**Kick-off: folding GPS camera quadcopter**

Our retail customers want a camera drone that goes on a walk in a jacket pocket or day bag. The ones we sell now stay at home because they don't fold small enough. We need a ready-to-fly quadcopter that folds, holds its position by GPS and carries its own camera. The hand controller is a separate project. Plan for 100,000 aircraft a year.

**Size and mass**
- Folded, with propellers and battery fitted, it goes into our existing pouch: 170 x 125 x 80 mm inside.
- Ready to fly, it weighs less than 250 g, the limit for the lightest class of drone.

**Flight**
- It hovers for 24 minutes on one charge.
- At the battery's nominal voltage, full power lifts at least 1.5 times its weight.
- The pilot can tilt the camera from level to straight down within 2 seconds.

**Power**
- The battery is 7.4 V nominal, like the rest of our range.
- It charges from the micro-USB lead we already pack.

**Handling**
- Folding, unfolding and changing the battery need no tools and leave no loose parts.
- The arms must not fold by themselves in flight.

**Knocks, each taken singly without damage**
- 5 N upward or sideways on any point that it lands on.
- 5 N downward on the outer end of any arm.
- 10 N rearward on the camera.
- A firm 10 N push by hand on an arm that is already fully open.

**Environment**
- Outdoors in dry weather, 0 to 40 °C, taking off from grass and dusty ground.

**Cost**
- The complete aircraft leaves the factory for no more than 35 US dollars, without the hand controller.

Processes and suppliers are open. Please come back with a layout, the sizing behind it and an honest list of what still has to be tested.

## Design

**Power first**

I budget 220 g: battery 80, four arms with their drives 68, propellers 12, shells 30, boards 16, camera 10, screws and leads 4. Each rotor then carries 55 g, or 0.54 N, in hover.

A 140 mm rotor needs 2.1 W of ideal power for that. At 55 % efficiency it takes about 3.75 W at the shaft, which is 5.6 mN m at 6,400 rpm. A 100 mm rotor needs 1.4 times the power and brings the hover below 20 minutes, so I stay with 140 mm.

The cost limit settles the motor. Brushless motors could turn the rotors directly, but each needs a three-phase controller. A brushed coreless motor needs one transistor and a diode. I choose an 8.5 x 20 mm motor of 7,800 rpm/V and 1 ohm, which gives 1.22 mN m per ampere. Driving the rotor directly it would draw 5.6/1.22 = 4.6 A and make 21 W of heat, so it has to be geared.

With 41 teeth on 8, the ratio is 5.125. Hover takes 1.1 A at 32,800 rpm. That needs 4.2 V for speed and 1.1 V for resistance, so 5.8 W a motor. With the electronics I count 26 W in all. Twenty-four minutes uses 10.4 Wh, and if I spend only 80 % of the charge the pack must hold 13 Wh. Two 1,800 mAh pouch cells in series hold 13.3 Wh.

At 7.4 V the rotor reaches about 8,400 rpm on 1.9 A. Lift rises with the square of speed, to about 95 g, or 0.93 N, a rotor; I size the structure for 1.2 N. The controller holds each motor to 2 A, so all four take 8 A from a pack rated at 10 A.

**Two storeys of arms**

The rotor centres are 281 mm apart on the diagonal, so the arms must fold along the body. The front hinges are 86 mm ahead of the rear ones and the arms are 92 and 95 mm long, so folded arms overlap over nearly their whole length. Side by side on one level, they would add at least another 12.6 mm arm on each flank. The width would go from 112 to 137 mm, and the pouch allows 125.

So the front arms hinge high and fold back, and the rear arms hinge low and fold forward. The rear pods tuck under the chin, beside a narrow lower hull. One-piece propellers laid along the arms would make the folded length about 240 mm. Each blade therefore swings on its own post, and spin throws it straight.

The low storey sets the pod's height. An upright motor with its pinion and two walls needs about 25.6 mm, and the propeller stack adds 9 mm. Above a rear pod whose underside is 10 mm off the ground, that reaches 44.6 mm, but the parts overhead start at 37.7 mm. So the motor lies in the arm and drives a crown gear, and the pod is 18.1 mm high.

**Holding a 0.4 module mesh in a plastic arm**

At the current limit the rotor gets 2.3 x 5.125 x 0.9 = 10.6 mN m. At the middle of the teeth that is 1.2 N, or about 6 MPa in acetal teeth with a 1.3 mm face. Wear and heat against the greased brass pinion still need a running test. Keeping the mesh in place is harder. If motor and bearings sat in different mouldings, every error would add up there. One carrier in glass-filled nylon holds both, and keeps the warm can off the ABS arm.

The 2 mm stainless shaft runs in two 2 x 5 x 2.5 mm bearings, 7.8 mm apart. Gear and hub leave 0.12 mm of end float, so that heat and damp don't clamp the bearings. In flight the thrust lifts the gear against the lower inner ring, which sets the mesh depth. Slots above and below the motor let the rotor's wash through. Dry-weather use allows that.

At full speed a blade of about 0.9 g pulls 0.0009 x 0.031 x 880² = 22 N on its post. A clamp plate therefore supports the posts' upper ends. The blades are nylon, with 0.1 mm of vertical play at the root.

**Hinges that carry wires**

The arms turn on 9.4 mm hollow trunnions in 9.5 mm moulded seats, half in each shell. Bought hinge bearings would add cost to a joint moved by hand. The 7.4 mm bore passes a 5.8 x 4.5 mm motor plug, so leads go in with their plugs on and leave through a gap in the upper seat. The rear leads run forward behind the battery bay's walls, out of the pack's way.

An acetal leaf with a V nose clicks into the root, open and folded. I estimate that it holds 0.035 N m, three times the rotor's reaction. Notches on both sides of the root let one moulding serve left and right.

**Camera, battery and boards**

The camera head hangs between two caps in a fork under the nose. A bought 2 g servo inside it gives 12 mN m at 60°/s. A 10 g head that is 10 mm out of balance needs 1 mN m. Lugs on the head meet the fork's screw bosses at level and straight down. Without these stops a push could turn the head further and pinch its leads under the fork.

The pack slides in from the tail on rails and is held by two latches. Keys on its back refuse it upside down. The main board lies flat between the hinges, and the GPS module faces up under a plastic back cover. The video, eye-lamp, servo and GPS sockets each have their own pin count, so none of these leads fits another's. The arms' plugs are alike from arm to arm, so each motor must be run before the blades go on.

**Making 100,000 of them**

At this volume every plastic piece is injection moulded: ABS for shells and arms, nylon for hubs and blades, polycarbonate for visor and lenses. That asks for walls of about 1.0 to 1.3 mm, around 1° of draft on outer walls, and window edges that lean 3° so that cavity and core can shut on each other. The shaft is cold headed and ground; the pinion is turned and hobbed. Thread-forming screws go straight into the plastic.

Each arm is built first: carrier, shaft, hub, grease, then cover. The camera goes on under the lower shell; boards and arms go into it, then the detents and plugs. The top shell closes with six screws from below. Blades and battery come last. A broken blade comes off with the two screws of its clamp plate.

**Check against the brief**

- *Pouch:* met. Folded it measures about 150 x 112 x 70 mm over blades and battery.
- *Under 250 g:* not shown. The 220 g budget has only 30 g for shells; the model's volumes must confirm it, and the first build must be weighed.
- *24 minutes:* not quite met by calculation once the motors are warm. 13.3 x 0.8/26 gives 24.6 minutes, with almost no reserve. Windings 40 K warmer add 0.8 W and bring it just below 24, so it needs a better rotor or larger cells.
- *Lift of 1.5 times weight:* 4 x 95/220 = 1.7 by calculation at 7.4 V; to be tested. At 6.6 V it falls to about 1.4.
- *GPS hold:* to be tested, once the compass error from 8 A of motor current is known.
- *Tilt in 2 s:* met, 90° in 1.5 s.
- *7.4 V and micro-USB:* met, but the port is at the pack's front end, so the pack comes out to charge.
- *No tools, no loose parts:* met. There is an order: stow the blades, fold the rear arms, then the front ones, whose legs pass behind.
- *Arms stay open:* to be tested, on the estimated detent force, less what the leaf loses by creep, which I have yet to calculate.
- *Landing points:* to be tested. Sideways, 5 N gives about 5 MPa at the top of a front leg and 8 MPa at the root of a body foot. Upward, 5 N on a front leg gives about 20 MPa at the arm's root.
- *5 N on an arm's end:* to be tested. The full 108 mm from the pivot to the pod's rim, on the 8 mm high root section, gives about 22 MPa without help from the cover; the stress round the pivot's bore must be calculated before release.
- *10 N on the camera:* not met at the servo; the fork and the stops are to be tested. The fork's cheeks see about 2.4 MPa, and its two screws together pull about 10 x (13.4 + 12)/5.8 = 44 N against tipping. The servo is the weak spot: with the lens almost down, 10 N at its face, 12 mm from the axis, gives nearly 120 mN m against a peak of 20. Straight down, the push lands on the stops, with 11 N at 11 mm from the axis; one lug alone would see about 23 MPa at its root. Before release the tilt drive needs a clutch that slips below 20 mN m and still carries the 1 mN m of the head. Where it fits between servo and cap, and how far heat, dust and wear shift its slip, has to be worked out; the model doesn't have it. After a slip, a sweep from one stop to the other sets the angle right.
- *10 N on an open arm:* to be tested, and my main worry. The rear stop bears within 9 mm of the pivot, so a push at the rotor becomes 10 x 95/9, at least 106 N, on a thin wall. Its stress must be worked out before tooling; it may have to be longer and thicker.
- *0 to 40 °C, dry, dusty:* to be tested. Open vents cool the motors but let grit into the gears, which need a shield that isn't in the model yet. Grass taller than the 29 mm under the rear blades needs longer legs; the buyer must say.
- *35 dollars:* not costed. Brushed motors, shared left and right arms, moulded pivots and thread-forming screws serve it, but only a priced parts list can show it.

Some other weak spots stay open. Brushes wear, and their life must be measured. A folded rear propeller clears the front pivot's cup by only 0.6 mm, which needs a tolerance sum. The bearing seats have 0.04 mm of interference and a band of ±0.04, so the loosest just touches the ring and needs glue. The body's feet are only 24 mm apart, so a light push down on a rear arm tips the aircraft until that pod touches; they should stand wider. Pulling the pack is the only hard isolation.

design.py (build123d, millimetres) builds the pieces and their assembly, and ends with product, the parts list, where each made piece names the folder of its shop programs. Its other words: bodies: what moves as one, the first standing still; joins: how the copies of a body hold; joints: a tree, each at 0 in the pose drawn; after: joints that move first; holds_by: the pair that keeps a setting, or hand, or load; stops: copies that meet at the end of a range; couples: gears, screws, belts and cables; cables: drawn only; order: each copy with the way it comes from, and how far; show: about six seconds of the product at work; comes_out: pulls right out; bends: pressed aside as the other moves; limbs: a latch, tab or flap that bends as part of its piece; yearly: how many are made in a year; spec: the ratings, loads, sizes and flows of such a product; drives: what moves each axis; balances: it walks, flies, swims or balances; tolerances: datums, sizes and fits that matter, by piece. Part 1 of 3:

FILE: design.py
"""Folding GPS camera quadcopter with geared brushed motors. The nose points to -y; the aircraft's left side is +x."""

import functools
import math

from build123d import *


# Mouldings
WALL, THIN, CANOPY_WALL, DRAFT, BOSS_DRAFT = 1.1, 1.0, 1.3, 1.0, 0.6
LEAN = math.tan(math.radians(DRAFT))
PLAY, LEAD_IN = 0.2, 0.3
SHUT_OFF, INSIDE_R = 3.0, 0.5  # lean of a window's edge, along which cavity and core shut on each other; radius of inside corners
SHUT_LEAN = math.tan(math.radians(SHUT_OFF))
# Thread-forming screws: pilot, clearance hole, room for the head, boss
PILOT, CLEAR, HEAD_ROOM, BOSS = 1.1, 1.6, 3.0, 3.0  # for 1.4 mm
BIG_PILOT, BIG_CLEAR, BIG_HEAD_ROOM, BIG_BOSS = 1.35, 1.9, 3.6, 3.6  # for 1.7 mm

# Body
BELLY, REAR_SEAM, LUG_TOP, CHIN_Z, EYE_Z = 13, 24.2, 32, 37.8, 47.5
NOSE_Y, NOSE_R, CHIN_END, SEAM_STEP, TAIL_Y = -85, 100, -22.5, (-10, -6), 56
# Sections: y, half width, z where the flank ends, x and z of the shoulder, z of the crown
CANOPY = [(-89, 28.4, 48.2, 21, 51.8, 49), (-81.5, 30, 50, 22, 55.2, 52.7), (-72, 31.6, 52.6, 24.5, 59.4, 57.6), (-59, 32.8, 56, 27, 63.6, 63),
          (-44, 33.3, 58, 27.5, 65.6, 66.2), (-31, 33.3, 58.4, 26, 66.5, 67.8), (-25, 32.2, 59.2, 24.5, 67, 68.3), (-18, 26.5, 61.4, 21.5, 67.5, 68.7),
          (-10, 21.2, 64, 19, 68, 69), (2, 21.8, 65, 19, 68.5, 69.3), (16, 22.3, 65, 18.8, 69.1, 69.8), (30, 22.3, 64, 18.4, 69.4, 70.1),
          (42, 20.2, 58, 15.5, 69.6, 70.2), (62, 19.8, 49, 12, 69.6, 70.2)]
CHIN = [(-89, 28.4, 46.6, 21, 42.4, 45.4), (-81.5, 30, 44.8, 22, 39.9, 42.9), (-72, 31.6, 43, 26, 38.2, 38.8), (-59, 32.8, 42, 29, CHIN_Z, CHIN_Z),
        (-44, 33.3, 41.5, 30, CHIN_Z, CHIN_Z), (-31, 33.3, 41.5, 30, CHIN_Z, CHIN_Z), (-18, 31, 41.5, 28, CHIN_Z, CHIN_Z)]
# Half plans, from the front to the rear
LUG = [(22.6, 32.5), (35.5, 34.5), (35.5, 48.5), (22, TAIL_Y)]
HULL = [(18, -47), (18, -21), (21.1, -11), (22.2, 2), (22.6, 16), *LUG]
BACK = [(0, -31), (10, -30), (19.3, -26.5), (17, -10), (14.5, 14), (12.5, 38), (11, 50)]
BACK_SCREWS, BACK_SEAT, BACK_WINDOW = (-25, 44), (62.7, 64.9), (10.3, -20.5, 39.5)
GATE_POCKET = (5, 0.7)  # width, and reach behind the back cover: room for the stub of its gate
TAIL_FACET, TAIL_BLEND, LUG_BLEND = ((17, TAIL_Y, 62.5), (0.7, 0.6, 0.4)), 3.6, 2.6
SHELL_SCREWS = [(24, -70, EYE_Z), (13.3, -13, 52.5), (21.3, 52.4, REAR_SEAM)]  # x, y, height of the joint
SHELL_PILOT, PILOT_POINT, SPIGOT = 6, 1.5, 0.8  # depths of the pilot hole, of its tapered end and of the boss in its socket
RAIL_T, RAIL_TIES = 1.2, (2, 18, 33)  # thickness of the roof rails; y of the ribs that tie them to the flanks
BELLY_VENTS, BELLY_VENT = ((-34, 42), 3.6, 5), (13, 1.4)  # y of the rows, pitch and count; size
FOOT = (12, 50, 2.4, 9)  # x, y, thickness, length
VISOR_T, VISOR_STOP, VISOR_TOP, EYE_X = 2.4, 10, 53.1, 20
EYE_RINGS, EYE_LENS, EYE_FLANGE = [(7.8, 3.7, 0.6), (5.6, 2.9, 1.2)], (4.0, 2.1), (5.0, 3.0)  # half axes and depths
EYE_BACK = -78.3

# Arms, from the hinge along x; z = 0 is the underside at the pod
# gap: where the leads leave the upper seat, clear of the sides that bear lift, landing and the stops
FRONT = dict(hinge=(25, -44, 41.5), length=92, heading=-31.5, fold=116, ramp=(17, 47), root=(0, 8), splay=15, gap=230, pod_screws=(45, 135))
REAR = dict(hinge=(28, 42, 10), length=95, heading=33, fold=-120, ramp=(17, 46), root=(6, 14), splay=-14, gap=140, pod_screws=(120,))
ARM_R, ARM_H, ARM_EDGE = 6.3, 14, 1.2
POD_R, POD_RIM, POD_TOP, POD_CROWN_R = 13, 14.5, 18.1, 5.5
POD_VENTS, POD_VENT = 6, (6.9, 10.1, 1.8, 3.0)  # count; inner and outer radius and width
POD_DRUM = (11.6, 1.6)  # radius and depth of the step under a rear pod
ARM_VENTS, ARM_VENT, ARM_VENT_ROW = (16, 6, 4), (3.4, 1.6), 2.9  # first from the rotor, pitch, count; size; offset
# The bore of the pivot passes the motor's plug, 5.8 x 4.5, and then the lamp's
PIVOT_SEAT, WIRE_BORE, TRUNNION_UP, TRUNNION_DOWN, SOCKET, PIVOT_PLAY = 9.5, 7.4, 3, 2.6, 12, 0.1
TRUNNION, THRUST_FACE, ROOT_BACK = PIVOT_SEAT - PIVOT_PLAY, 10.8, 1.2  # the root's hollow is set forward by the last
LIP, LIP_PLAY, ROOT_SPIGOT = 1.0, 0.05, 2.2  # the cover's tongues in the arm
COVER_FLOAT = 0.2  # the root locates the cover along the arm; all that lies further out has this much more room each way
ROOT_SCREW, MID_SCREW, POD_SCREW, LAMP_AT = 12, 44, 11.3, 37  # the last three from the rotor
LEG_AT, LEG_TOP, LEG_TIP, FOOT_RIB = 7, (8.4, 8.4), (5.2, 5.2), 2.4
# Detent: a V nose on a tapered leaf of 4.6 N/mm. Seated, it has 15 MPa and holds 0.035 N m, three times the rotor's reaction; it lets go at 0.065 N m and 28 MPa.
NOTCH_DEPTH, NOTCH_ANGLE, DETENT_PRELOAD, DETENT_NOSE, DETENT_TIP = 0.55, 35, 0.6, 1.9, 0.4  # the angle is half that of the V
DETENT_LEAF, DETENT_H, DETENT_EYES, DETENT_PIN, DETENT_RECESS = (1.0, 1.6), 6.2, [(16.5, 0), (16.5, -5)], 3, 1.2
DETENT_Z = 1.6  # above the root's underside

# Rotor drive, from the rotor's axis. The pod is too low for an upright motor: it lies in the arm under the vents and drives a crown gear.
MOTOR_D, MOTOR_L, MOTOR_SHAFT, MOTOR_Z, MOTOR_FACE = 8.5, 20, 1.0, 7.2, 10.4
# A brass pinion runs in grease on acetal teeth, 0.75 deep; the contact ratio is 1.3
MODULE, PINION_TEETH, GEAR_TEETH, SHIFT, BACKLASH, TIP_CLEAR, PINION_L, GEAR_FACE = 0.4, 8, 41, 0.35, 0.12, 0.15, 3, (8.1, 9.4)
RATIO = GEAR_TEETH / PINION_TEETH
SHAFT_D, SHAFT_SLIP, SHAFT_TOP, SHAFT_HEAD, SHAFT_FLAT = 2, 0.01, 24.3, (3.2, 0.6), (0.7, 21.2)  # the flat's distance from the axis, and its foot
GEAR_SEAT, GEAR_HUB, GEAR_NOSE = 2.1, (3, 7.8), 0.5
BEARING_D, BEARING_W, RACE_D, TOWER_D, END_FLOAT = 5, 2.5, 3.2, 7.4, 0.12  # MR52, 2 x 5 x 2.5
BEARING_Z = (GEAR_HUB[1], POD_TOP - BEARING_W)
SLEEVE_BORE, SLEEVE_WALL, SLEEVE_RIBS, SLEEVE_RIB_W = 8.56, 0.8, 3, 0.8  # the bore between the ribs that grip the motor
SLEEVE_D, SLEEVE_L, BRIDGE_Z, COLLAR, MOTOR_NOSE, MOTOR_REST = SLEEVE_BORE + 2 * SLEEVE_WALL, 6, 9.9, 3, 3.5, 25
PRESS, PINION_PRESS, PLASTIC_PRESS, SERVO_PRESS = 0.04, 0.05, 0.08, 0.03  # interferences
SEAT_BAND, SLEEVE_BAND = 0.04, 0.045  # each way, on the bores for the bearings and the knurl, and on that for the motor and its ribs, which one core forms

# Propellers
ROTOR_R, PIVOT, PIVOT_D, EYE_R, BLADE_FOLD = 70, 6.5, 3.2, 3.3, 95
HUB_Z, HUB_PLATE, HUB_BLOCK, CLAMP_TOP = (POD_TOP + END_FLOAT, 18.7, 19.2, 21.3, 24.4), (19, 6.4), (5.8, 6.4), 27.1
CLAMP, CROSS_Z, CROSS_D = (20, 7.4), 22.8, 1.2
BLADE_PLAY, PIVOT_SPIGOT = 0.1, 0.8  # the play keeps the pitch within a degree
GATE_FLAT = 2.9  # from the pivot: a flat on the back of the eye keeps the gate's stub 0.7 off the hub
BLADE_Z, BLADE_ROOT = (HUB_Z[3] + HUB_Z[4]) / 2, HUB_Z[4] - HUB_Z[3] - BLADE_PLAY
# Sections from the pivot: x, y of the leading and trailing edge, their z, thickness
BLADE = [(2.5, 2.9, -2.9, 0, 0, 2.2), (4.5, 3.1, -3.2, 0.2, -0.4, 2.1), (6.5, 4.6, -7.4, 1.1, -2.7, 1.6), (10, 6.5, -9.5, 2, -3.9, 1.3), (15, 8, -9.8, 2.6, -4, 1.2),
         (25, 7.3, -8.9, 2.3, -3.1, 1.1), (40, 5.5, -7.2, 1.7, -1.8, 1), (55, 3.6, -5.4, 1.2, -0.7, 0.9), (64, 2.4, -4.3, 0.9, -0.3, 0.8)]
BLADE_EDGE, BLADE_STEP, BLADE_TIP = 0.5, 1.75, (9, -3)  # the tip is an arc: its radius, and y of its centre
# Corner: arm, side, hand (1 turns anticlockwise from above), heading of the blades
CORNERS = {"front left": (FRONT, 1, -1, 39), "front right": (FRONT, -1, 1, 149), "rear left": (REAR, 1, 1, 118), "rear right": (REAR, -1, -1, 66)}

# Camera, from its tilt axis
TILT_Y, TILT_Z, TILT = -65, 23.8, 90
HEAD_W, HEAD_H, HEAD_FRONT, HEAD_BACK, HEAD_BEVEL = 11, 8.4, 12, 11.8, 2.2  # half width and half height
BARRELS = [(14.2, 8.2), (17.6, 7)]  # where each ends, radius
LENS_D, LENS_RING, JOURNAL, FACE_PLATE = 7, 9.4, 6, (16.6, 11.2, 0.35)
HEAD_SCREWS, HEAD_SEAT, HEAD_OUTLET = [(-7, 5.6), (7, -5.6)], 8.4, (-7, -4.8)  # x and z
CAP_COLLAR, FORK_SEAT, FORK_BOSS = (15.2, 16.3), 41.6, 4.4
STOP_LUG = ((13.3, 16.6), (1.58, 3.58), 11)  # on the head, against the sides of the fork's screw bosses: x, distances of both faces from the axis, reach
SERVO, SERVO_AXIS, SERVO_TOP, SPLINE, SPLINE_FLAT = (16, 13.5, 6.2), 3.3, 9.8, 3, 1.1
FORK_X, FORK_W, FORK_TOP, FORK_TIP, FORK_SCREW, CAP_D, CAP_T = (17.9, 20.3), 11.6, 37.2, 15, 16.4, 10.6, 1.4

# Battery: two pouch cells in series, 7.4 V 1800 mAh
CELL, CELL_Y, CELL_PAD, CELL_TAB_X, PACK_BOARD_Y = (28, 62, 10), 0.4, 1, 7, -2.25
PACK_W, PACK_Y, PACK_Z, PACK_SEAM, PACK_NOSE = 15.5, (-7.5, 64.9), (24.4, 47.8), 32.5, (1.5, 2.6)  # half width; the last is the lead-in
PACK_BOARD_W, PACK_STOP_X = 14.1, 12.4  # half width; inner edge of the ribs that hold the board
PACK_LUG = (1.1, 1.4)  # thickness and height of the lugs that locate the lid
KEY_X, KEY_H, FLOOR_RAIL_X, BAY_PLAY = (11.1, 12.3), 1.4, 5.4, 0.3
BAY_WALL_X, BAY_WALL_END, BAY_WALL_REAR = PACK_W + BAY_PLAY, 16.5, (39, 50)  # the gap leaves room for the antenna, a board screw and the detent
LATCH_X, LATCH_ROOT, LATCH_END, LATCH_H, BARB = (16.3, 17.9), 42, 63, 11, 0.75
CONTACT_Z, CONTACT_X, CONTACT = 30, 3, (0.6, 4.2, 3)

# Boards
VOLTS, MOTOR_AMPS = 7.4, 2  # the pack's voltage; the current to which the controller holds each motor
BOARD_Z, BOARD_T = 18.8, 1.0
BOARD = [(15.5, -45), (15.5, -17), (9.6, -17), (9.6, -3), (15.5, -3), (15.5, 27)]
BOARD_SCREWS = [(6.6, -15.5), (12.5, 24)]
ARM_SOCKETS = {"front left": (12.2, -40), "front right": (-12.2, -40), "rear left": (12.2, -27), "rear right": (-12.2, -27)}
LAMP_SOCKET_STEP = 6.5  # each arm's lamp socket lies behind its motor socket
# Pins, y. Each has a pin count of its own, so that no lead fits another's socket; the middle way of the eyes' plug is empty
SIGNAL_SOCKETS = {"video": (4, -41.5), "eyes": (5, -36), "servo": (3, -30.5), "gps": (6, -25)}
POWER_Y, BUTTON_Y, BUTTON_D, BUTTON_STROKE, FLOW_Y, BARO_AT = -9.6, -19, 7, 0.25, 10, (-11, 16)
BUTTON_PLAY = 0.3  # keeps the switch open whatever the tolerances
VIDEO, VIDEO_Y, VIDEO_Z, VIDEO_SCREW = (24, 18, 0.8), -61, 42.6, (9, -65)
GPS_Y, GPS_Z, GPS_PATCH, GPS_BOARD = -6, 66.6, 15, 18
CAMERA, EYE_LAMP_DEPTH = (2.4, 2.8), 2.9  # lengths of the lens barrel and of the base
LENS_SEAT, FLOW_SEAT = 2.6 - HEAD_FRONT, BELLY + WALL + 1.4
TAPE = (14, 14, 1)
LAMP_BOARD, LAMP_Z, LAMP_LED, LAMP_WIRES = (7, 9, 0.8), 2.4, 1.5, (-2.2, 2.4)
ANTENNA_AT = (7, 25.2)
LEAD_HOLE, LEAD_SLOT = (-7, -50.2), (7.5, 4.2)  # passes the plugs of the camera and the servo

BOTTOM = (Align.CENTER, Align.CENTER, Align.MIN)
SIDES = (1, -1)


def post(x, y, z0, z1, d, lean=0.0):
    """A round boss or hole, d across at z0, which narrows by lean degrees toward z1."""
    high = abs(z1 - z0)
    with BuildPart(Plane((x, y, z0), x_dir=(1, 0, 0), z_dir=(0, 0, z1 - z0))) as part:
        if lean:
            Cone(d / 2, d / 2 - high * math.tan(math.radians(lean)), high, align=BOTTOM)
        else:
            Cylinder(d / 2, high, align=BOTTOM)
    return part.part


def peg(x, y, z0, z1, d, lean=0.0, lead=LEAD_IN):
    """A post with a lead-in at z1."""
    with BuildPart() as part:
        add(post(x, y, z0, z1, d, lean))
        chamfer(part.edges().filter_by(GeomType.CIRCLE).sort_by(Axis.Z)[-1 if z1 > z0 else 0], lead)
    return part.part


def bore(x, y, z0, z1, d, lean=0.0, lead=LEAD_IN):
    """A hole with a lead-in at its mouth, z0."""
    with BuildPart() as part:
        add([post(x, y, z0, z1, d, lean), post(x, y, z0, z0 + math.copysign(2 * lead, z1 - z0), d + 2 * lead, 45)])
    return part.part


def slot(x, y, z0, z1, d, run, lead=0.0):
    """A hole or boss that is drawn out by run each way along x, with a lead-in at z0 if lead is given."""
    with BuildPart() as part:
        for width, deep, lean in [(d, abs(z1 - z0), 0), (d + 2 * lead, 2 * lead, 45)][:2 if lead else 1]:
            with BuildSketch(Plane((x, y, z0), x_dir=(1, 0, 0), z_dir=(0, 0, z1 - z0))):
                SlotOverall(width + 2 * run, width) if run else Circle(width / 2)
            extrude(amount=deep, taper=lean)
    return part.part


def prism(points, z0, z1, lean=0.0, inset=0.0, corner=0.0):
    """An outline at z0, drawn in by inset and extruded to z1 with draft."""
    if sum(a[0] * b[1] - a[1] * b[0] for a, b in zip(points, points[1:] + points[:1])) < 0:
        points = points[::-1]
    with BuildPart() as part:
        with BuildSketch(Plane.XY.offset(z0)) as outline:
            Polygon(*points, align=None)
            if inset:
                offset(amount=-inset, kind=Kind.INTERSECTION)
            if corner:
                fillet(outline.vertices(), corner)
        extrude(amount=abs(z1 - z0), dir=(0, 0, z1 - z0), taper=lean)
    return part.part


def block(x0, x1, y0, y1, z0, z1, lean=0.0):
    """A rib or pocket with these sizes at z0, drafted toward z1."""
    grow = abs(z1 - z0) * math.tan(math.radians(lean))
    with BuildPart() as part:
        for z, less in ((z0, 0), (z1, grow)):
            with BuildSketch(Plane.XY.offset(z)):
                with Locations(((x0 + x1) / 2, (y0 + y1) / 2)):
                    Rectangle(abs(x1 - x0) - 2 * less, abs(y1 - y0) - 2 * less)
        loft(ruled=True)
    return part.part


def across(points, plane, half=60.0):
    """A side outline, extruded both ways."""
    with BuildPart() as part:
        with BuildSketch(plane):
            Polygon(*points, align=None)
        extrude(amount=half, both=True)
    return part.part


def turned(points):
    """A profile of (radius, z), revolved."""
    with BuildPart() as part:
        with BuildSketch(Plane.XZ):
            Polygon(*points, align=None)
        revolve(axis=Axis.Z)
    return part.part


def roots(shape, *places):
    """The square inside corners of a symmetric shape that lie in one of the places; each place is a test of an edge's middle on the left side, and of its length."""
    faces, found = {}, []
    for face in shape.faces():
        for edge in face.edges():
            faces.setdefault(edge, []).append(face)
    for edge, sides in faces.items():
        at = edge @ 0.5
        if len(sides) == 2 and any(place(Vector(abs(at.X), at.Y, at.Z), edge.length) for place in places):
            if sides[0].normal_at(at).cross(sides[1].normal_at(at)).dot(edge % 0.5) < -0.7:
                found.append(edge)
    return found


def ring(x, y, d, z0, z1):
    """The place of the root of a round boss, d across, between two heights."""
    return lambda at, long: z0 < at.Z < z1 and abs(math.hypot(at.X - x, at.Y - y) - d / 2) < INSIDE_R and long > d / 3


def both_sides(half):
    return half + [(-x, y) for x, y in half[::-1] if x]


def polar(r, angle):
    return Vector(r, 0).rotate(Axis.Z, angle)


def even(rows, step):
    """Rows at even steps, on curves that pass through the given ones without overshoot."""
    rates = [[(v - u) / (b[0] - a[0]) for u, v in zip(a, b)] for a, b in zip(rows, rows[1:])]
    slopes = [rates[0], *([2 * p * q / (p + q) if p * q > 0 else 0 for p, q in zip(a, b)] for a, b in zip(rates, rates[1:])), rates[-1]]
    count, out = round((rows[-1][0] - rows[0][0]) / step), []
    for i in range(count + 1):
        s = rows[0][0] + (rows[-1][0] - rows[0][0]) * i / count
        k = min(sum(r[0] <= s for r in rows), len(rows) - 1) - 1
        h = rows[k + 1][0] - rows[k][0]
        t = (s - rows[k][0]) / h
        out.append([(1 + 2 * t) * (1 - t) ** 2 * a + t * (1 - t) ** 2 * h * p + t * t * (3 - 2 * t) * b + t * t * (t - 1) * h * q
                    for a, b, p, q in zip(rows[k], rows[k + 1], slopes[k], slopes[k + 1])])
    return out


def arm_place(arm, side):
    x, y, z = arm["hinge"]
    return Location((side * x, y, z), (0, 0, 90 - side * (90 - arm["heading"])))


def pod_place(arm, side):
    return arm_place(arm, side) * Pos(arm["length"], 0)


def root_radius(arm):
    return ARM_R - LEAN * arm["root"][0]


def notch_radius(arm):
    """Where the tip of the detent's nose lies when it is seated."""
    return root_radius(arm) - LEAN * DETENT_Z - NOTCH_DEPTH


def detent_place(arm, side):
    """The detent's nose lies in the notch of the open arm, drawn into it by the preload; its leaf runs forward. On the right it is turned over."""
    toward = arm_place(arm, side) * Rot(0, 0, 180 + side * arm["fold"] / 2)
    return toward * Pos(notch_radius(arm) - DETENT_PRELOAD + DETENT_NOSE, 0, arm["root"][0] + DETENT_Z + DETENT_H / 2) * Rot(0, 0, 90 * side) * Rot(90 - 90 * side, 0, 0)


# Body


@functools.cache
def skin(way, depth=0.0):
    """The canopy (way 1) or the chin (-1) as a solid, depth under its outer face."""
    rows, foot = (CANOPY, REAR_SEAM - 4) if way > 0 else (CHIN, EYE_Z + 6)
    net = []
    for y, width, flank_z, x, z, crown in even(rows, 4):
        flank = [Vector(width - way * LEAN * (h - EYE_Z), y, h) for h in (foot + way * depth, (foot + flank_z) / 2, flank_z - way * 1.5, flank_z)]
        shoulder = Vector(x, y, z)
        half = [*flank, (flank[-1] + shoulder) / 2 + Vector(0.7, 0, way * 0.7), shoulder, Vector(0.62 * x, y, crown + 0.3 * (z - crown)), Vector(0.4 * x, y, crown)]
        net.append(half + [Vector(-p.X, y, p.Z) for p in half[::-1]])
    sections = []
    for i, row in enumerate(net):
        poles, last = [], len(row) - 1
        for j, p in enumerate(row):
            along = net[min(i + 1, len(net) - 1)][j] - net[max(i - 1, 0)][j]
            around = sum(((b - a).normalized() for a, b in ((row[max(j - 1, 0)], p), (p, row[min(j + 1, last)])) if a is not b), Vector())
            n = along.cross(around).normalized() * way
            poles.append(p - Vector(n.X, 0, n.Z) * (depth / (n.X ** 2 + n.Z ** 2)))
        knots = [0, 0, 0, *range(last - 1), *[last - 2] * 3]
        sections.append(Wire([Edge.make_bspline(poles, knots, 3), Edge.make_line(poles[-1], poles[0])]))
    return Solid.make_loft(sections)


def nose(depth=0.0):
    """All that lies behind the curved face of the nose."""
    return post(0, NOSE_Y + NOSE_R, 0, 90, 2 * (NOSE_R - depth))


def tail(depth=0.0):
    """All that lies behind the tail's wall, its rounded top edge and its two corner facets."""
    y, top, blend = TAIL_Y - depth, CANOPY[-1][-1] + 0.3 - depth, TAIL_BLEND - depth
    corner = y - LEAN * (top - REAR_SEAM)
    (px, py, pz), (nx, ny, nz) = TAIL_FACET
    with BuildPart() as part:
        with BuildSketch(Plane.YZ) as side:
            Polygon((y + LEAN * REAR_SEAM, 0), (90, 0), (90, 90), (corner - blend - 1, 90), (corner - blend - 1, top), (corner, top), align=None)
            fillet(side.vertices().sort_by_distance((corner, top))[0], blend)
        extrude(amount=60, both=True)
        for s in SIDES:
            with Locations(Plane((s * px, py, pz), z_dir=(s * nx, ny, nz)).offset(-depth - 1.5)):
                Box(50, 50, 20, align=BOTTOM)
    return part.part


def under_seam():
    """All that lies below the seam between the two shells."""
    return across([(-130, -30), (100, -30), (100, REAR_SEAM), (SEAM_STEP[1], REAR_SEAM), (SEAM_STEP[0], EYE_Z), (-130, EYE_Z)], Plane.YZ, 80)


def swing(arm, half, reach, z0, z1, lean):
    """The room that the left arm sweeps, half to each side of its line at z0; it narrows by lean degrees toward z1."""
    start, end = sorted((arm["heading"], arm["heading"] + arm["fold"]))
    middle = (start + end) / 2
    apex = polar(-half / math.sin(math.radians(end - middle)), middle)
    corners = [apex, polar(reach, start) + polar(half, start - 90), polar(reach + 12, middle), polar(reach, end) + polar(half, end + 90)]
    return prism([(p.X + arm["hinge"][0], p.Y + arm["hinge"][1]) for p in corners], z0, z1, lean)


def pair(solid):
    return [solid, mirror(solid, Plane.YZ, mode=Mode.PRIVATE)]


def arm_opening():
    """The left front arm's opening in the top shell, in plan."""
    x, y, z = FRONT["hinge"]
    folded = Location((x, y), (0, 0, FRONT["heading"] + FRONT["fold"]))
    with BuildPart() as part:
        add(swing(FRONT, ARM_R + 0.9, 33, z, z + 18, SHUT_OFF))
        add(folded * block(22, 34.2, -4, ARM_R + 3.5, z, z + 18, SHUT_OFF))
    return part.part


@functools.cache
def upper_slots():
    """The openings for the front arms, arched over their rising backs."""
    x, y, z = FRONT["hinge"]
    low, start = z + FRONT["root"][1] + 0.3, FRONT["ramp"][0] - 0.5
    with BuildPart() as part:
        add(arm_opening())
        add(Pos(x, y) * turned([(0, z), (50, z), (50, low + 7), (start + 16, low + 7), (start, low), (0, low)]), mode=Mode.INTERSECT)
    return pair(part.part)


def lower_slots():
    """The openings in the lower shell; their end faces stop the arms at the rim of the root, and lean away above it."""
    back = (SHUT_LEAN - LEAN) * (WALL + PLAY)
    return [s for arm, reach in ((FRONT, 26), (REAR, 19)) for s in pair(swing(arm, root_radius(arm) - back, reach, arm["hinge"][2] + arm["root"][0] - PLAY, arm["hinge"][2] + 18, -SHUT_OFF))]


def slot_wall(arm, z0, z1):
    """The wall that the folded left arm lies against."""
    folded = Location(arm["hinge"][:2], (0, 0, arm["heading"] + arm["fold"]))
    way, face = math.copysign(1, arm["fold"]), root_radius(arm) + 0.1
    return folded * block(9, 20, way * face, way * (face + CANOPY_WALL), z0, z1, -BOSS_DRAFT)


def lugs(depth=0.0):
    outline = [(20, LUG[0][1] - 0.4), *LUG[1:]]
    with BuildPart() as part:
        add(prism(both_sides(outline), REAR_SEAM - 1 - depth, LUG_TOP - depth, DRAFT, depth, 3 - depth))
        if not depth:
            fillet(part.edges().group_by(Axis.Z)[-1], 1)
    return part.part


def lug_blend():
    """The cove between the left lug and the flank; it runs out toward both ends."""
    rows = [row for row in even(CANOPY, 2) if LUG[0][1] + 1 < row[0] < TAIL_Y - 1]
    with BuildPart() as part:
        for k, (y, width, *_) in enumerate(rows):
            x, r = width + LEAN * (EYE_Z - LUG_TOP), LUG_BLEND * (0.25 + 0.75 * math.sin(math.pi * k / (len(rows) - 1)) ** 0.5)
            low, high = (x + r, LUG_TOP - 0.2), (x - 0.3, LUG_TOP + r)
            with BuildSketch(Plane.XZ.offset(-y)):
                with BuildLine():
                    RadiusArc(low, high, 1.6 * r)
                    Polyline(high, (x - 0.6, LUG_TOP - 0.6), low)
                make_face()
        loft()
    return part.part


def back_outline(inset, z0=55, z1=80):
    return prism(both_sides(BACK), z0, z1, inset=inset, corner=3.5 - inset)


def back_seat(more=0.0):
    """The back cover's seat in plan, with the pocket behind its gate."""
    (wide, reach), rear = GATE_POCKET, BACK[-1][1]
    with BuildPart() as part:
        add([back_outline(-0.15 - more), prism(both_sides([(wide / 2, rear - 2), (wide / 2, rear + reach)]), 55, 80, inset=-more, corner=0.3 + more)])
    return part.part


def bay():
    """The mouth of the battery bay in the tail: wide for the latches, as wide as the pack above them, and notched for its two keys.
    Beside the latches the inner edge stands nearly upright for the barbs, and a bevel leans the outer edge."""
    ends, sill, step, roof = (TAIL_Y - 3, TAIL_Y + 30), REAR_SEAM - 1, PACK_SEAM + LATCH_H + BAY_PLAY, PACK_Z[1] + BAY_PLAY
    half, face = LATCH_X[1] + 0.25, TAIL_Y - LEAN * (step - REAR_SEAM) - 0.1
    with BuildPart() as part:
        for z in (sill, step):
            x, y = half - 0.15 + SHUT_LEAN * (step - z), face + LEAN * (step - z)
            with BuildSketch(Plane.XY.offset(z)):
                Polygon(*both_sides([(x - 2, y - 2), (x, y), (x, ends[1])]), align=None)
        loft(ruled=True)
        add(block(-half, half, ends[0], face + 1, sill, step, BOSS_DRAFT))
        add(block(-PACK_W - BAY_PLAY - 0.1, PACK_W + BAY_PLAY + 0.1, *ends, step - 1, roof, SHUT_OFF))
        add(pair(block(KEY_X[0] - 0.7, KEY_X[1] + PLAY + 0.1, *ends, roof - 0.5, roof + KEY_H, SHUT_OFF)))
    return part.part


def upper_seat(arm, top):
    """The left arm's seat in the top shell, with the gap through which its leads leave and a rib to the outer wall."""
    x, y, z = arm["hinge"]
    face = z + arm["root"][1] + PLAY
    with BuildPart(Location((x, y))) as part:
        add([post(0, 0, face, top, SOCKET, -BOSS_DRAFT), block(SOCKET / 2 - 1, SOCKET / 2 + 1.1, -1.6, 1.6, face + 0.2, top, -BOSS_DRAFT)])
        add([bore(0, 0, face, top + 1, PIVOT_SEAT, 0.5), Rot(0, 0, arm["gap"]) * prism([(0, -1.1), (0, 1.1), (8, 1.7), (8, -1.7)], face - 1, top + 1, BOSS_DRAFT)], mode=Mode.SUBTRACT)
    return part.part


def visor_stop(way):
    """A pin behind the visor."""
    at = polar(NOSE_R - VISOR_T - 1.1, math.degrees(VISOR_STOP / NOSE_R) - 90)
    return post(at.X, at.Y + NOSE_Y + NOSE_R, EYE_Z + way * 2, EYE_Z + way * 12, 1.8, -BOSS_DRAFT)


def back_cups(more=0.0):
    """The cups that take the back cover's screw bosses."""
    return [post(0, y, seat - more, 78, BOSS + 0.4 + 2 * more, -DRAFT) for y, seat in zip(BACK_SCREWS, BACK_SEAT)]


def back_recess(more=0.0):
    """The sunken seat of the back cover."""
    with BuildPart() as part:
        add(back_seat(more))
        add(skin(1, WALL + 0.1 + more), mode=Mode.SUBTRACT)
    return part.part


@functools.cache
def make_top_shell():
    with BuildPart() as room:
        add(skin(1, CANOPY_WALL))
        add(tail(CANOPY_WALL), mode=Mode.SUBTRACT)
        add(lugs(CANOPY_WALL))
    with BuildPart() as in_lug:  # pivot seat and screw boss
        x, y, joint = SHELL_SCREWS[2]
        add([upper_seat(REAR, LUG_TOP - WALL / 2), post(x, y, joint, LUG_TOP - WALL / 2, BIG_BOSS + 1.2, -BOSS_DRAFT), peg(x, y, joint, joint - SPIGOT, BIG_BOSS)])
    with BuildPart() as guides:  # the roof rail, which bears on the pack and guides its key, and the screw bosses
        rail, roof = KEY_X[1] + PLAY, PACK_Z[1] + BAY_PLAY
        add(block(rail, rail + RAIL_T, RAIL_TIES[0] - 1, TAIL_Y, roof, 74, -0.5))
        add([block(rail + 0.5, 24, rib - RAIL_T / 2, rib + RAIL_T / 2, roof + 1, 74, -0.5) for rib in RAIL_TIES])
        fillet(roots(guides.part, lambda at, long: at.Y > RAIL_TIES[0] and long > 2 * RAIL_T), INSIDE_R + 0.2)
        add(tail(CANOPY_WALL / 2), mode=Mode.SUBTRACT)
        for x, y, joint in SHELL_SCREWS[:2]:
            add([post(x, y, joint, 74, BIG_BOSS, -BOSS_DRAFT), peg(x, y, joint, joint - SPIGOT, BIG_BOSS)])
        add(visor_stop(1))
    with BuildPart() as inside:
        add(back_seat(WALL))
        add(skin(1, WALL + 0.1 + CANOPY_WALL), mode=Mode.SUBTRACT)
        add([*back_cups(WALL), *pair(slot_wall(FRONT, EYE_Z, 72)), *pair(upper_seat(FRONT, 72)), *pair(guides.part)])
        add(skin(1, WALL / 2), mode=Mode.INTERSECT)
    with BuildPart() as part:
        add(skin(1))
        add(nose(), mode=Mode.INTERSECT)
        add(tail(), mode=Mode.SUBTRACT)
        add([lugs(), *pair(lug_blend())])
        add([room.part, under_seam(), bay(), *upper_slots()], mode=Mode.SUBTRACT)
        add([inside.part, *pair(in_lug.part)])
        half, front, rear = BACK_WINDOW
        pilot = turned([(0, 0), (BIG_PILOT / 2, 0), (BIG_PILOT / 2, SHELL_PILOT - PILOT_POINT), (BIG_PILOT / 2 - 0.1, SHELL_PILOT), (0, SHELL_PILOT)])
        add([back_recess(), prism(both_sides([(half, front), (half, rear)]), 60, 75, corner=2), *back_cups(), *(post(0, y, 60, 75, CLEAR) for y in BACK_SCREWS),
             *(Pos(s * x, y, joint - SPIGOT) * pilot for x, y, joint in SHELL_SCREWS for s in SIDES)], mode=Mode.SUBTRACT)
        # The roots of the ties, of the rails above the pack's keys, of the slot walls, and of the front seats and bosses are rounded
        hinge_x, hinge_y, _ = FRONT["hinge"]
        fillet(roots(part.part, lambda at, long: at.X > PACK_W and min(abs(at.Y - rib) for rib in RAIL_TIES) < RAIL_T and long > 8), INSIDE_R)
        fillet(roots(part.part, lambda at, long: abs(at.X - rail) < RAIL_T / 2 and at.Y > RAIL_TIES[0] and at.Z > roof + KEY_H and long > 8,
                     lambda at, long: abs(at.X - rail - RAIL_T) < RAIL_T / 2 and at.Y > TAIL_Y - TAIL_BLEND and at.Z > roof + KEY_H and long > 8,
                     lambda at, long: PACK_W < at.X < hinge_x and hinge_y + SOCKET / 2 + 2 < at.Y < CHIN_END and at.Z > EYE_Z + 10 and long > 6,
                     ring(hinge_x, hinge_y, SOCKET, EYE_Z + 10, 70), ring(*SHELL_SCREWS[0][:2], BIG_BOSS, EYE_Z + 4, 70)), INSIDE_R)
    return part.part


def make_back_cover():
    with BuildPart() as inside:  # screw bosses and the seat of the GPS module
        add(block(-6.5, 6.5, GPS_Y - 6.5, GPS_Y + 6.5, GPS_Z, 76, -DRAFT))
        add(block(-5.5, 5.5, GPS_Y - 5.5, GPS_Y + 5.5, GPS_Z, 76, DRAFT), mode=Mode.SUBTRACT)
        for y, seat in zip(BACK_SCREWS, BACK_SEAT):
            add(post(0, y, seat, 76, BOSS, -DRAFT))
            add(post(0, y, seat, seat + 3.6, PILOT), mode=Mode.SUBTRACT)
        add(skin(1, WALL / 2), mode=Mode.INTERSECT)
    with BuildPart() as part:
        add(back_outline(0))
        add(skin(1), mode=Mode.INTERSECT)
        add(skin(1, WALL), mode=Mode.SUBTRACT)
        add(inside.part)
    return part.part


def hull(depth=0.0):
    """The battery and board box with the lower hinge lugs; its plan is given at the rear seam."""
    with BuildPart() as part:
        add(prism(both_sides(HULL), EYE_Z + 2 + depth, BELLY + depth, DRAFT, depth - LEAN * (EYE_Z + 2 + depth - REAR_SEAM), 3.4 - depth))
        fillet(part.edges().group_by(Axis.Z)[0], 1.6 - depth)
    return part.part


def chin(depth=0.0):
    with BuildPart() as part:
        add(skin(-1, depth))
        add(across([(CHIN_END - depth - 0.2, 30), (0, 30), (0, 60), (CHIN_END - depth + 0.3, 60)], Plane.YZ), mode=Mode.SUBTRACT)
    return part.part


def screw_wells(more=0.0):
    """The deep holes for the heads of the shell screws."""
    return [post(s * x, y, joint - SPIGOT - WALL + more, 10, BIG_HEAD_ROOM + 2 * more, -0.5) for x, y, joint in SHELL_SCREWS for s in SIDES]


def belly_vents():
    with BuildPart() as part:
        with BuildSketch(Plane.XY.offset(BELLY - 1)):
            rows, pitch, count = BELLY_VENTS
            with Locations(*[(0, y) for y in rows]):
                with GridLocations(pitch, 0, count, 1):
                    SlotOverall(*BELLY_VENT, rotation=90)
        extrude(amount=WALL + 1.5)
    return part.part


def detent_eyes(arm):
    """The left detent's pin and screw, at its underside."""
    return [(detent_place(arm, 1) * Pos(x, y, -DETENT_H / 2)).position for x, y in DETENT_EYES]


def detent_pad(arm, floor):
    place, ((along, _), (_, aside)), half = detent_place(arm, 1) * Pos(0, 0, -DETENT_H / 2), DETENT_EYES, DETENT_PIN / 2 + 0.15
    return place * block(along - half, along + half, aside - half, half, 0, floor - place.position.Z, -BOSS_DRAFT)


def lower_seat(arm):
    """x and y of the left arm's lower seat, the height of its face, and that of its floor."""
    x, y, z = arm["hinge"]
    return x, y, z + arm["root"][0] - PIVOT_PLAY, z + arm["root"][0] - TRUNNION_DOWN - PIVOT_PLAY


def open_stop():
    """The wall that the open left rear arm lies against, with a rib to the screw boss behind it."""
    place, face, floor = Location(REAR["hinge"][:2], (0, 0, REAR["heading"])), root_radius(REAR), BELLY + WALL / 2
    with BuildPart() as part:
        add([place * block(0, 9, face - 0.2, face + 1.6, REAR_SEAM, floor, -BOSS_DRAFT), place * block(1, 2.2, face + 1, face + 4.2, REAR_SEAM, floor, -BOSS_DRAFT)])
        add(hull(WALL / 2), mode=Mode.INTERSECT)
    return part.part


def bay_wall(front, rear):
    """A length of the bay's left wall, with a lead-in at its rear end. It guides the pack and keeps the rear arm's leads out of its way."""
    inner, outer = BAY_WALL_X, BAY_WALL_X + THIN
    return prism([(inner, front), (outer, front), (outer, rear), (inner + 0.6, rear), (inner, rear - 1.2)], PACK_SEAM - 1, BELLY + WALL / 2, -0.5)


def pack_rest():
    """At the bay's front end on the left: the pack's stop against a screw boss, a ramp, the bay's wall and a cross rib, with rounded roots."""
    floor, rest = BELLY + WALL / 2, PACK_Y[0] + 2.5
    with BuildPart() as part:
        add(block(11.9, 13.1, PACK_Y[0] - 4, rest + 1.5, PACK_SEAM - 1, floor, -0.5))
        add([block(0, BAY_WALL_X, PACK_Y[0], rest + 3, PACK_SEAM - 1, REAR_SEAM, 0.5),
             across([(rest + 0.1, REAR_SEAM), (rest + 2.7, REAR_SEAM - 1.5), (rest + 2.7, REAR_SEAM)], Plane.YZ)], mode=Mode.SUBTRACT)
        add([block(12.5, 23, rest - 1, rest, REAR_SEAM, floor, -BOSS_DRAFT), post(*SHELL_SCREWS[1], floor, BIG_HEAD_ROOM + 2, -0.5),
             bay_wall(rest - 0.8, BAY_WALL_END), block(9, 25, rest - 13, BAY_WALL_END + 2, floor, BELLY + WALL)])
        fillet(roots(part.part, lambda at, long: BELLY + 2 * WALL < at.Z < REAR_SEAM and long > 5), INSIDE_R + 0.2)
        fillet(roots(part.part, lambda at, long: at.Z < BELLY + 2 * WALL), INSIDE_R)
        add(hull(WALL / 2) + block(0, BAY_WALL_X + 1, -20, 0, PACK_SEAM, 60), mode=Mode.INTERSECT)
    return part.part


@functools.cache
def make_lower_shell():
    floor, root = BELLY + WALL, BELLY + WALL / 2
    with BuildPart() as in_chin:  # bosses and pads of the left side
        add([post(*SHELL_SCREWS[0], 36, BIG_HEAD_ROOM + 2, -BOSS_DRAFT), post(FORK_SCREW, TILT_Y, FORK_SEAT, 36, BOSS + 0.8, -BOSS_DRAFT),
             post(*VIDEO_SCREW, VIDEO_Z, 36, BOSS, -BOSS_DRAFT), block(3, 10, VIDEO_Y + 6, VIDEO_Y + 7, VIDEO_Z, 36, -BOSS_DRAFT), slot_wall(FRONT, EYE_Z, 36),
             visor_stop(-1), detent_pad(FRONT, 36)])
        add(skin(-1, WALL / 2), mode=Mode.INTERSECT)
    with BuildPart() as on_floor:  # bosses and ribs of the left side
        add([post(*SHELL_SCREWS[2], root, BIG_HEAD_ROOM + 2, -0.5), *(post(x, y, BOARD_Z, root, BOSS, -BOSS_DRAFT) for x, y in BOARD_SCREWS),
             detent_pad(REAR, root), slot_wall(REAR, REAR_SEAM, root), block(6, 17.2, BOARD[0][1] + 0.3, BOARD[0][1] + 1.3, BOARD_Z, root, -BOSS_DRAFT), pack_rest(),
             block(FLOOR_RAIL_X - THIN / 2, FLOOR_RAIL_X + THIN / 2, BOARD[-1][1] + 1, TAIL_Y - 0.8, REAR_SEAM, root, -0.5), bay_wall(*BAY_WALL_REAR)])
    with BuildPart() as pivots:  # the cups of the pivots, which show under the chin and the lug, and the detents' pins
        for arm in (FRONT, REAR):
            (x, y, face, bottom), (pin, screw) = lower_seat(arm), detent_eyes(arm)
            add([peg(x, y, face, bottom - WALL, SOCKET, lead=0.4), peg(*pin, pin.Z + 3, DETENT_PIN), peg(*screw, screw.Z + DETENT_RECESS, DETENT_PIN)])
    with BuildPart() as foot:
        x, y, thick, long = FOOT
        add(block(x - thick / 2, x + thick / 2, y - long / 2, y + long / 2, root, 0, DRAFT))
        fillet(foot.edges().filter_by(lambda e: abs(e.tangent_at().X) > 0.9).group_by(Axis.Z)[0], 2.5)
    with BuildPart() as bores:  # of the left side
        for arm in (FRONT, REAR):
            screw = detent_eyes(arm)[1]
            add([bore(*lower_seat(arm), PIVOT_SEAT), post(screw.X, screw.Y, screw.Z + DETENT_RECESS, screw.Z - 3.6, PILOT)])
        for x, y, joint in SHELL_SCREWS:
            add([bore(x, y, joint, joint - SPIGOT, BIG_BOSS + 0.15), post(x, y, joint, joint - 3, BIG_CLEAR)])
        add([*(post(x, y, BOARD_Z, floor, PILOT) for x, y in BOARD_SCREWS), post(FORK_SCREW, TILT_Y, FORK_TOP, FORK_SEAT, CLEAR), post(*VIDEO_SCREW, VIDEO_Z, VIDEO_Z - 3.7, PILOT)])
    with BuildPart() as part:
        add(chin())
        add(nose(), mode=Mode.INTERSECT)
        add([hull(), block(-FORK_X[1], FORK_X[1], TILT_Y - FORK_W / 2, TILT_Y + FORK_W / 2, FORK_TOP, CHIN_Z + 2.5, -DRAFT)])
        add([chin(WALL), hull(WALL)], mode=Mode.SUBTRACT)
        add(pair(open_stop()))
        add(lower_slots(), mode=Mode.SUBTRACT)
        add(under_seam(), mode=Mode.INTERSECT)
        add([post(0, FLOW_Y, FLOW_SEAT, root, LENS_D + 2.3), *(copy for left in (in_chin.part, on_floor.part, foot.part, pivots.part) for copy in pair(left))])
        add([*pair(bores.part), *screw_wells(), belly_vents(), post(0, FLOW_Y, BELLY, BOARD_Z, LENS_D + 0.1), post(0, BUTTON_Y, BELLY, floor, BUTTON_D + 0.4)], mode=Mode.SUBTRACT)
        with BuildSketch(Plane.XY.offset(CHIN_Z - 1)):
            with Locations(LEAD_HOLE):
                RectangleRounded(*LEAD_SLOT, 1.2)
        extrude(amount=WALL + 2, mode=Mode.SUBTRACT)
        # The corner between chin and hull and the roots of the feet, rails, ribs, slot walls and tall bosses are rounded
        on_chin = CHIN_Z + WALL
        fillet(roots(part.part, lambda at, long: abs(at.Z - CHIN_Z) < PLAY and at.X < HULL[0][0] + INSIDE_R and HULL[0][1] - 1 < at.Y < CHIN_END - 1,
                     lambda at, long: abs(at.Z - BELLY) < PLAY and abs(at.X - FOOT[0]) < FOOT[2] and abs(at.Y - FOOT[1]) < FOOT[3],
                     lambda at, long: abs(at.X - FLOOR_RAIL_X) < THIN and at.Y > BOARD[-1][1] and at.Z < REAR_SEAM - 1,
                     lambda at, long: abs(at.Z - floor) < PLAY and abs(at.X - BAY_WALL_X - THIN / 2) < THIN and abs(at.Y - sum(BAY_WALL_REAR) / 2) < (BAY_WALL_REAR[1] - BAY_WALL_REAR[0]) / 2 + PLAY,
                     lambda at, long: abs(at.Y - BOARD[0][1] - 1.3) < PLAY and at.Z < BOARD_Z - 1,
                     lambda at, long: abs(at.Z - on_chin) < PLAY and abs(at.Y - VIDEO_Y - 6.5) < THIN,
                     lambda at, long: abs(at.Z - on_chin) < PLAY and at.X > HULL[0][0] + 1 and CHIN_END - SOCKET < at.Y < CHIN_END - 2 and long > 5,
                     *(ring(x, y, BOSS, root, floor + 1) for x, y in BOARD_SCREWS), ring(*SHELL_SCREWS[0][:2], BIG_HEAD_ROOM + 2, on_chin, on_chin + 2)), INSIDE_R)
    return part.part


def eye(half_x, half_z, x=EYE_X):
    with BuildPart() as part:
        with BuildSketch(Plane((x, NOSE_Y - 2, EYE_Z), x_dir=(1, 0, 0), z_dir=(0, 1, 0))):
            Ellipse(half_x, half_z)
        extrude(amount=EYE_BACK - NOSE_Y + 2)
    return part.part


def make_visor():
    with BuildPart() as part:
        for way, wall, end in zip(SIDES, (CANOPY_WALL, WALL), (VISOR_TOP, CHIN_Z)):
            with BuildPart(mode=Mode.ADD):
                add(skin(way, wall + 0.08))
                add(block(-40, 40, NOSE_Y - 1, NOSE_Y + 12, EYE_Z, end), mode=Mode.INTERSECT)
        add(nose(), mode=Mode.INTERSECT)
        add(nose(VISOR_T), mode=Mode.SUBTRACT)
        for s in SIDES:
            for half_x, half_z, depth in EYE_RINGS:
                add(eye(half_x, half_z, s * EYE_X) - nose(depth), mode=Mode.SUBTRACT)
            add(eye(*EYE_LENS, s * EYE_X), mode=Mode.SUBTRACT)
    return part.part


def make_eye_lens():
    with BuildPart() as part:
        add(eye(EYE_LENS[0] - 0.05, EYE_LENS[1] - 0.05) & nose(0.5))
        add(eye(*EYE_FLANGE) & nose(VISOR_T))
        with Locations(Plane((EYE_X, EYE_BACK, EYE_Z), z_dir=(0, 1, 0))):
            Hole(1.525, EYE_LAMP_DEPTH)  # seat of a 3 mm lamp
    return part.part


NOSE_APEX = DETENT_TIP / math.sin(math.radians(NOTCH_ANGLE)) - DETENT_TIP


def make_detent():
    """A leaf whose nose clicks into the arm's root, open and folded. It is pushed down onto two pins after the arm, and fits either way up."""
    (pin, screw), (thin, thick), half = DETENT_EYES, DETENT_LEAF, DETENT_H / 2
    apex, eye = DETENT_NOSE + NOSE_APEX, DETENT_PIN / 2 + THIN
    base = (apex - thin / 4) * math.tan(math.radians(NOTCH_ANGLE))
    with BuildPart() as part:
        with BuildSketch(Plane.XY.rotated((DRAFT, 0, 0))) as plan:  # the nose leans back both ways from the parting, for draft
            Polygon((-base, thin / 4), (base, thin / 4), (0, apex), align=None)
            fillet(plan.vertices().sort_by(Axis.Y)[-1], DETENT_TIP)
        extrude(amount=DETENT_H, both=True)
        Box(4 * apex, 4 * apex, half, align=BOTTOM, mode=Mode.INTERSECT)
        mirror(about=Plane.XY)
        with BuildSketch():
            side = [(-base - 0.1, thin / 2), (0, thin / 2), (pin[0] - eye, thick / 2), (pin[0], thick / 2)]
            Polygon(*((x, -y) for x, y in side), *side[::-1], align=None)
            SlotCenterPoint((pin[0], screw[1] / 2), pin, 2 * eye)
        extrude(amount=half, both=True)
        for s in SIDES:
            add([across([(DETENT_NOSE - 0.7, s * half), (DETENT_NOSE + 0.7, s * half), (DETENT_NOSE + 0.7, s * (half - 2))], Plane.YZ, base),
                 bore(*pin, s * half, 0, DETENT_PIN + 0.02), bore(*screw, s * half, s * (half - DETENT_RECESS), DETENT_PIN + 0.02)], mode=Mode.SUBTRACT)
        add(post(*screw, -half, half, CLEAR), mode=Mode.SUBTRACT)
    return part.part


SWITCH_Z = BOARD_Z - 1.5


def make_button():
    """The power button in the belly."""
    floor = BELLY + WALL + BUTTON_PLAY
    with BuildPart() as part:
        add(turned([(0, BELLY + 0.7), (2.6, BELLY + 0.4), (BUTTON_D / 2, BELLY + 0.4), (BUTTON_D / 2, floor), (BUTTON_D / 2 + 1, floor), (BUTTON_D / 2 + 1, floor + THIN),
                    (1.1, floor + THIN), (1, SWITCH_Z), (0, SWITCH_Z)]))
    return part.part


# Arms


def ramp(arm, lift=0.0, below=True):
    """All that lies below the arm's underside, or above its back, lifted by lift."""
    (start, end), (low, high) = arm["ramp"], arm["root"]
    root, outer, far = (low + lift, lift, -60) if below else (high + lift, ARM_H + lift, 40)
    bend = [(start, root), (end, outer)] if root != outer else []
    with BuildPart() as part:
        with BuildSketch(Plane.XZ) as side:
            Polygon((-40, far), (-40, root), *bend, (150, outer), (150, far), align=None)
            if bend:
                fillet(side.vertices().filter_by_position(Axis.X, 0, 100), 20)
        extrude(amount=50, both=True)
    return part.part


def beam(arm, depth=0.0):
    """The arm and its pod as one solid, depth under the outer face."""
    length, wall = arm["length"], depth * WALL / THIN
    r = ARM_R - wall + LEAN * (WALL + 1)
    with BuildPart() as bar:
        with BuildSketch(Plane.XY.offset(-1)):
            SlotCenterPoint(((length + ROOT_BACK * depth) / 2, 0), (length, 0), 2 * r)
        extrude(amount=POD_TOP + 2, taper=DRAFT)
        add(ramp(arm, -wall, below=False), mode=Mode.SUBTRACT)
        fillet([e for e in bar.edges() if min(v.Z for v in e.vertices()) > 2], max(ARM_EDGE - wall, INSIDE_R + 0.1))
    with BuildPart() as pod:
        r = POD_R - depth
        rim, crown = Vector(r - LEAN * POD_RIM, POD_RIM - 0.6 * depth), Vector(POD_CROWN_R - 0.3 * depth, POD_TOP - depth)
        centre = Vector(0, (crown.dot(crown) - rim.dot(rim)) / (2 * (crown.Y - rim.Y)))  # of the dome, which is a sphere
        with BuildSketch(Plane.XZ):
            with BuildLine():
                Polyline(crown, (0, crown.Y), (0, -1), (r + LEAN * (WALL + 1), -1), rim)
                RadiusArc(rim, crown, -(rim - centre).length)
            make_face()
        revolve(axis=Axis.Z)
        fillet(pod.edges().filter_by(GeomType.CIRCLE).sort_by_distance((rim.X, 0, rim.Y))[0], 0.8)
    with BuildPart() as part:
        add(bar.part)
        add(Pos(length, 0) * pod.part)
    return part.part


def arm_screws(arm):
    """x, y, the height of the head's seat, and that of the joint."""
    low, length = arm["root"][0], arm["length"]
    pod = [polar(POD_SCREW, s * angle) for angle in arm["pod_screws"] for s in SIDES]
    return [(ROOT_SCREW, 0, low + 1.2, low + 2.2), (length - MID_SCREW, 0, 1.2, 2.2), *((length + p.X, p.Y, 0, WALL) for p in pod)]

def arm_top(arm):
    length, (low, high) = arm["length"], arm["root"]
    with BuildPart() as inside:  # screw bosses and the collar of the motor carrier
        for x, y, _, joint in arm_screws(arm):
            add(post(x, y, joint, POD_TOP, BOSS, -0.5))
            if y:
                add(Location((x, y), (0, 0, math.degrees(math.atan2(y, x - length)))) * block(0, 2.5, -BOSS / 2 + 0.1, BOSS / 2 - 0.1, joint, POD_TOP, -0.5))
        add(post(length, 0, POD_TOP - COLLAR, POD_TOP, TOWER_D + 2 * THIN))
        add(beam(arm, THIN / 2), mode=Mode.INTERSECT)
    with BuildPart() as part:
        add(beam(arm))
        add([beam(arm, THIN), ramp(arm, WALL)], mode=Mode.SUBTRACT)
        add(inside.part)
        add([post(0, 0, high - 0.8, high + PLAY - PIVOT_PLAY, THRUST_FACE), peg(0, 0, high, high + TRUNNION_UP, TRUNNION, 0.5, 0.5)])
        add([post(0, 0, high + TRUNNION_UP, high - 2, WIRE_BORE, -BOSS_DRAFT), bore(length, 0, POD_TOP - COLLAR, POD_TOP, TOWER_D)], mode=Mode.SUBTRACT)
        for x, y, _, joint in arm_screws(arm):
            add(post(x, y, joint, joint + 4.7, PILOT), mode=Mode.SUBTRACT)
        slope = math.tan(math.radians(NOTCH_ANGLE))
        apex = notch_radius(arm) - NOSE_APEX + LEAN * (DETENT_Z + 1) / math.sin(math.radians(NOTCH_ANGLE))
        notch = [(apex + out, s * out * slope) for out, s in ((0.2, -1), (2, -1), (2, 1), (0.2, 1))]
        for s in SIDES:  # notches of the detent
            add(Rot(0, 0, 180 + s * arm["fold"] / 2) * prism(notch, low, high + 1, -DRAFT), mode=Mode.SUBTRACT)
        with BuildSketch(Plane.XY.offset(ARM_H - THIN - 0.3)):
            first, pitch, count = ARM_VENTS
            with Locations((length - first - pitch * (count - 1) / 2, 0)):
                with GridLocations(pitch, 2 * ARM_VENT_ROW, count, 2):
                    SlotOverall(*ARM_VENT)
            inner, outer, narrow, wide = POD_VENT
            with BuildSketch(mode=Mode.PRIVATE) as vent:
                Polygon((inner, -narrow / 2), (outer, -wide / 2), (outer, wide / 2), (inner, narrow / 2), align=None)
                fillet(vent.vertices(), 0.6)
            with Locations((length, 0)):
                with PolarLocations(0, POD_VENTS, 180 / POD_VENTS):
                    add(vent.sketch)
        extrude(amount=8, mode=Mode.SUBTRACT)
    return part.part


def make_front_arm():
    return arm_top(FRONT)


def make_rear_arm():
    return arm_top(REAR)


def leg(depth=0.0):
    """The leg under a front pod, or its hollow."""
    x, drop = FRONT["length"] + LEG_AT, FRONT["hinge"][2]
    with BuildPart() as part:
        for z, (long, wide) in ((0.5 + 2 * depth, LEG_TOP), (-drop + 2.5 * depth, LEG_TIP)):
            with BuildSketch(Plane.XY.offset(z)):
                with Locations((x, 0)):
                    RectangleRounded(long - 2 * depth, wide - 2 * depth, 0.42 * long - depth)
        loft(ruled=True)
        if not depth:
            fillet(part.edges().group_by(Axis.Z)[0], 1.2)
    return part.part


def motor_socket():
    """The bore in which the motor is pressed between three ribs, against its shoulder.
    One rib lies under the bridge; the wall flexes between the other two, which spares the weld line at the bottom of the sleeve."""
    with BuildPart() as part:
        with BuildSketch(Plane.XY.offset(MOTOR_FACE)):
            Circle(SLEEVE_BORE / 2)
            with PolarLocations(SLEEVE_BORE / 2, SLEEVE_RIBS):
                Rectangle(SLEEVE_WALL, SLEEVE_RIB_W, mode=Mode.SUBTRACT)
        extrude(amount=SLEEVE_L)
        add(bore(0, 0, MOTOR_FACE + SLEEVE_L, MOTOR_FACE, MOTOR_D - PLASTIC_PRESS, lead=0.25))
    return Pos(0, 0, MOTOR_Z) * Rot(0, -90, 0) * part.part


def drum(depth=0.0):
    """The step under a rear pod, notched for the screw heads, or its hollow."""
    (r, deep), length = POD_DRUM, REAR["length"]
    with BuildPart() as part:
        add(peg(length, 0, WALL if depth else 0.5, depth - deep, 2 * (r - depth), lead=0.6 - 0.4 * depth))
        add([post(x, y, -deep, WALL, HEAD_ROOM + 0.4 + 2 * depth) for x, y, _, _ in arm_screws(REAR) if y], mode=Mode.SUBTRACT)
    return part.part


def cover_tongues(arm):
    """What enters the arm and takes the shear off the screws: a spigot in the root, lips along both walls, and a ring in the pod.
    Under a leg the ring is filled to a thick floor."""
    length, low = arm["length"], arm["root"][0]
    inner = ARM_R - WALL - LIP_PLAY
    with BuildPart() as part:
        add(peg(length, 0, WALL / 2, WALL + LIP, 2 * (POD_R - THIN - LIP_PLAY - COVER_FLOAT)))
        if arm is REAR:
            add(post(length, 0, 0, WALL + LIP, 2 * (POD_DRUM[0] - WALL) + 0.4), mode=Mode.SUBTRACT)
        add([slot(x, y, WALL, WALL + LIP, BOSS + 0.3, COVER_FLOAT) for x, y, _, _ in arm_screws(arm) if y], mode=Mode.SUBTRACT)
        for start, end, z in ((ROOT_BACK + 1, ROOT_SCREW + 3, low), (length - MID_SCREW + 3, length - POD_R + 2.9, 0)):
            add([block(start, end, s * (inner - LEAN * z - WALL), s * (inner - LEAN * z), z + WALL, z + WALL + LIP, 5) for s in SIDES])
        spigot = 2 * (inner - LEAN * low)
        add(peg(ROOT_BACK, 0, low + WALL, low + WALL + ROOT_SPIGOT, spigot, DRAFT))
        add(post(ROOT_BACK, 0, low + WALL, low + WALL + ROOT_SPIGOT, spigot - 2 * (WALL + 0.2)), mode=Mode.SUBTRACT)
    return part.part
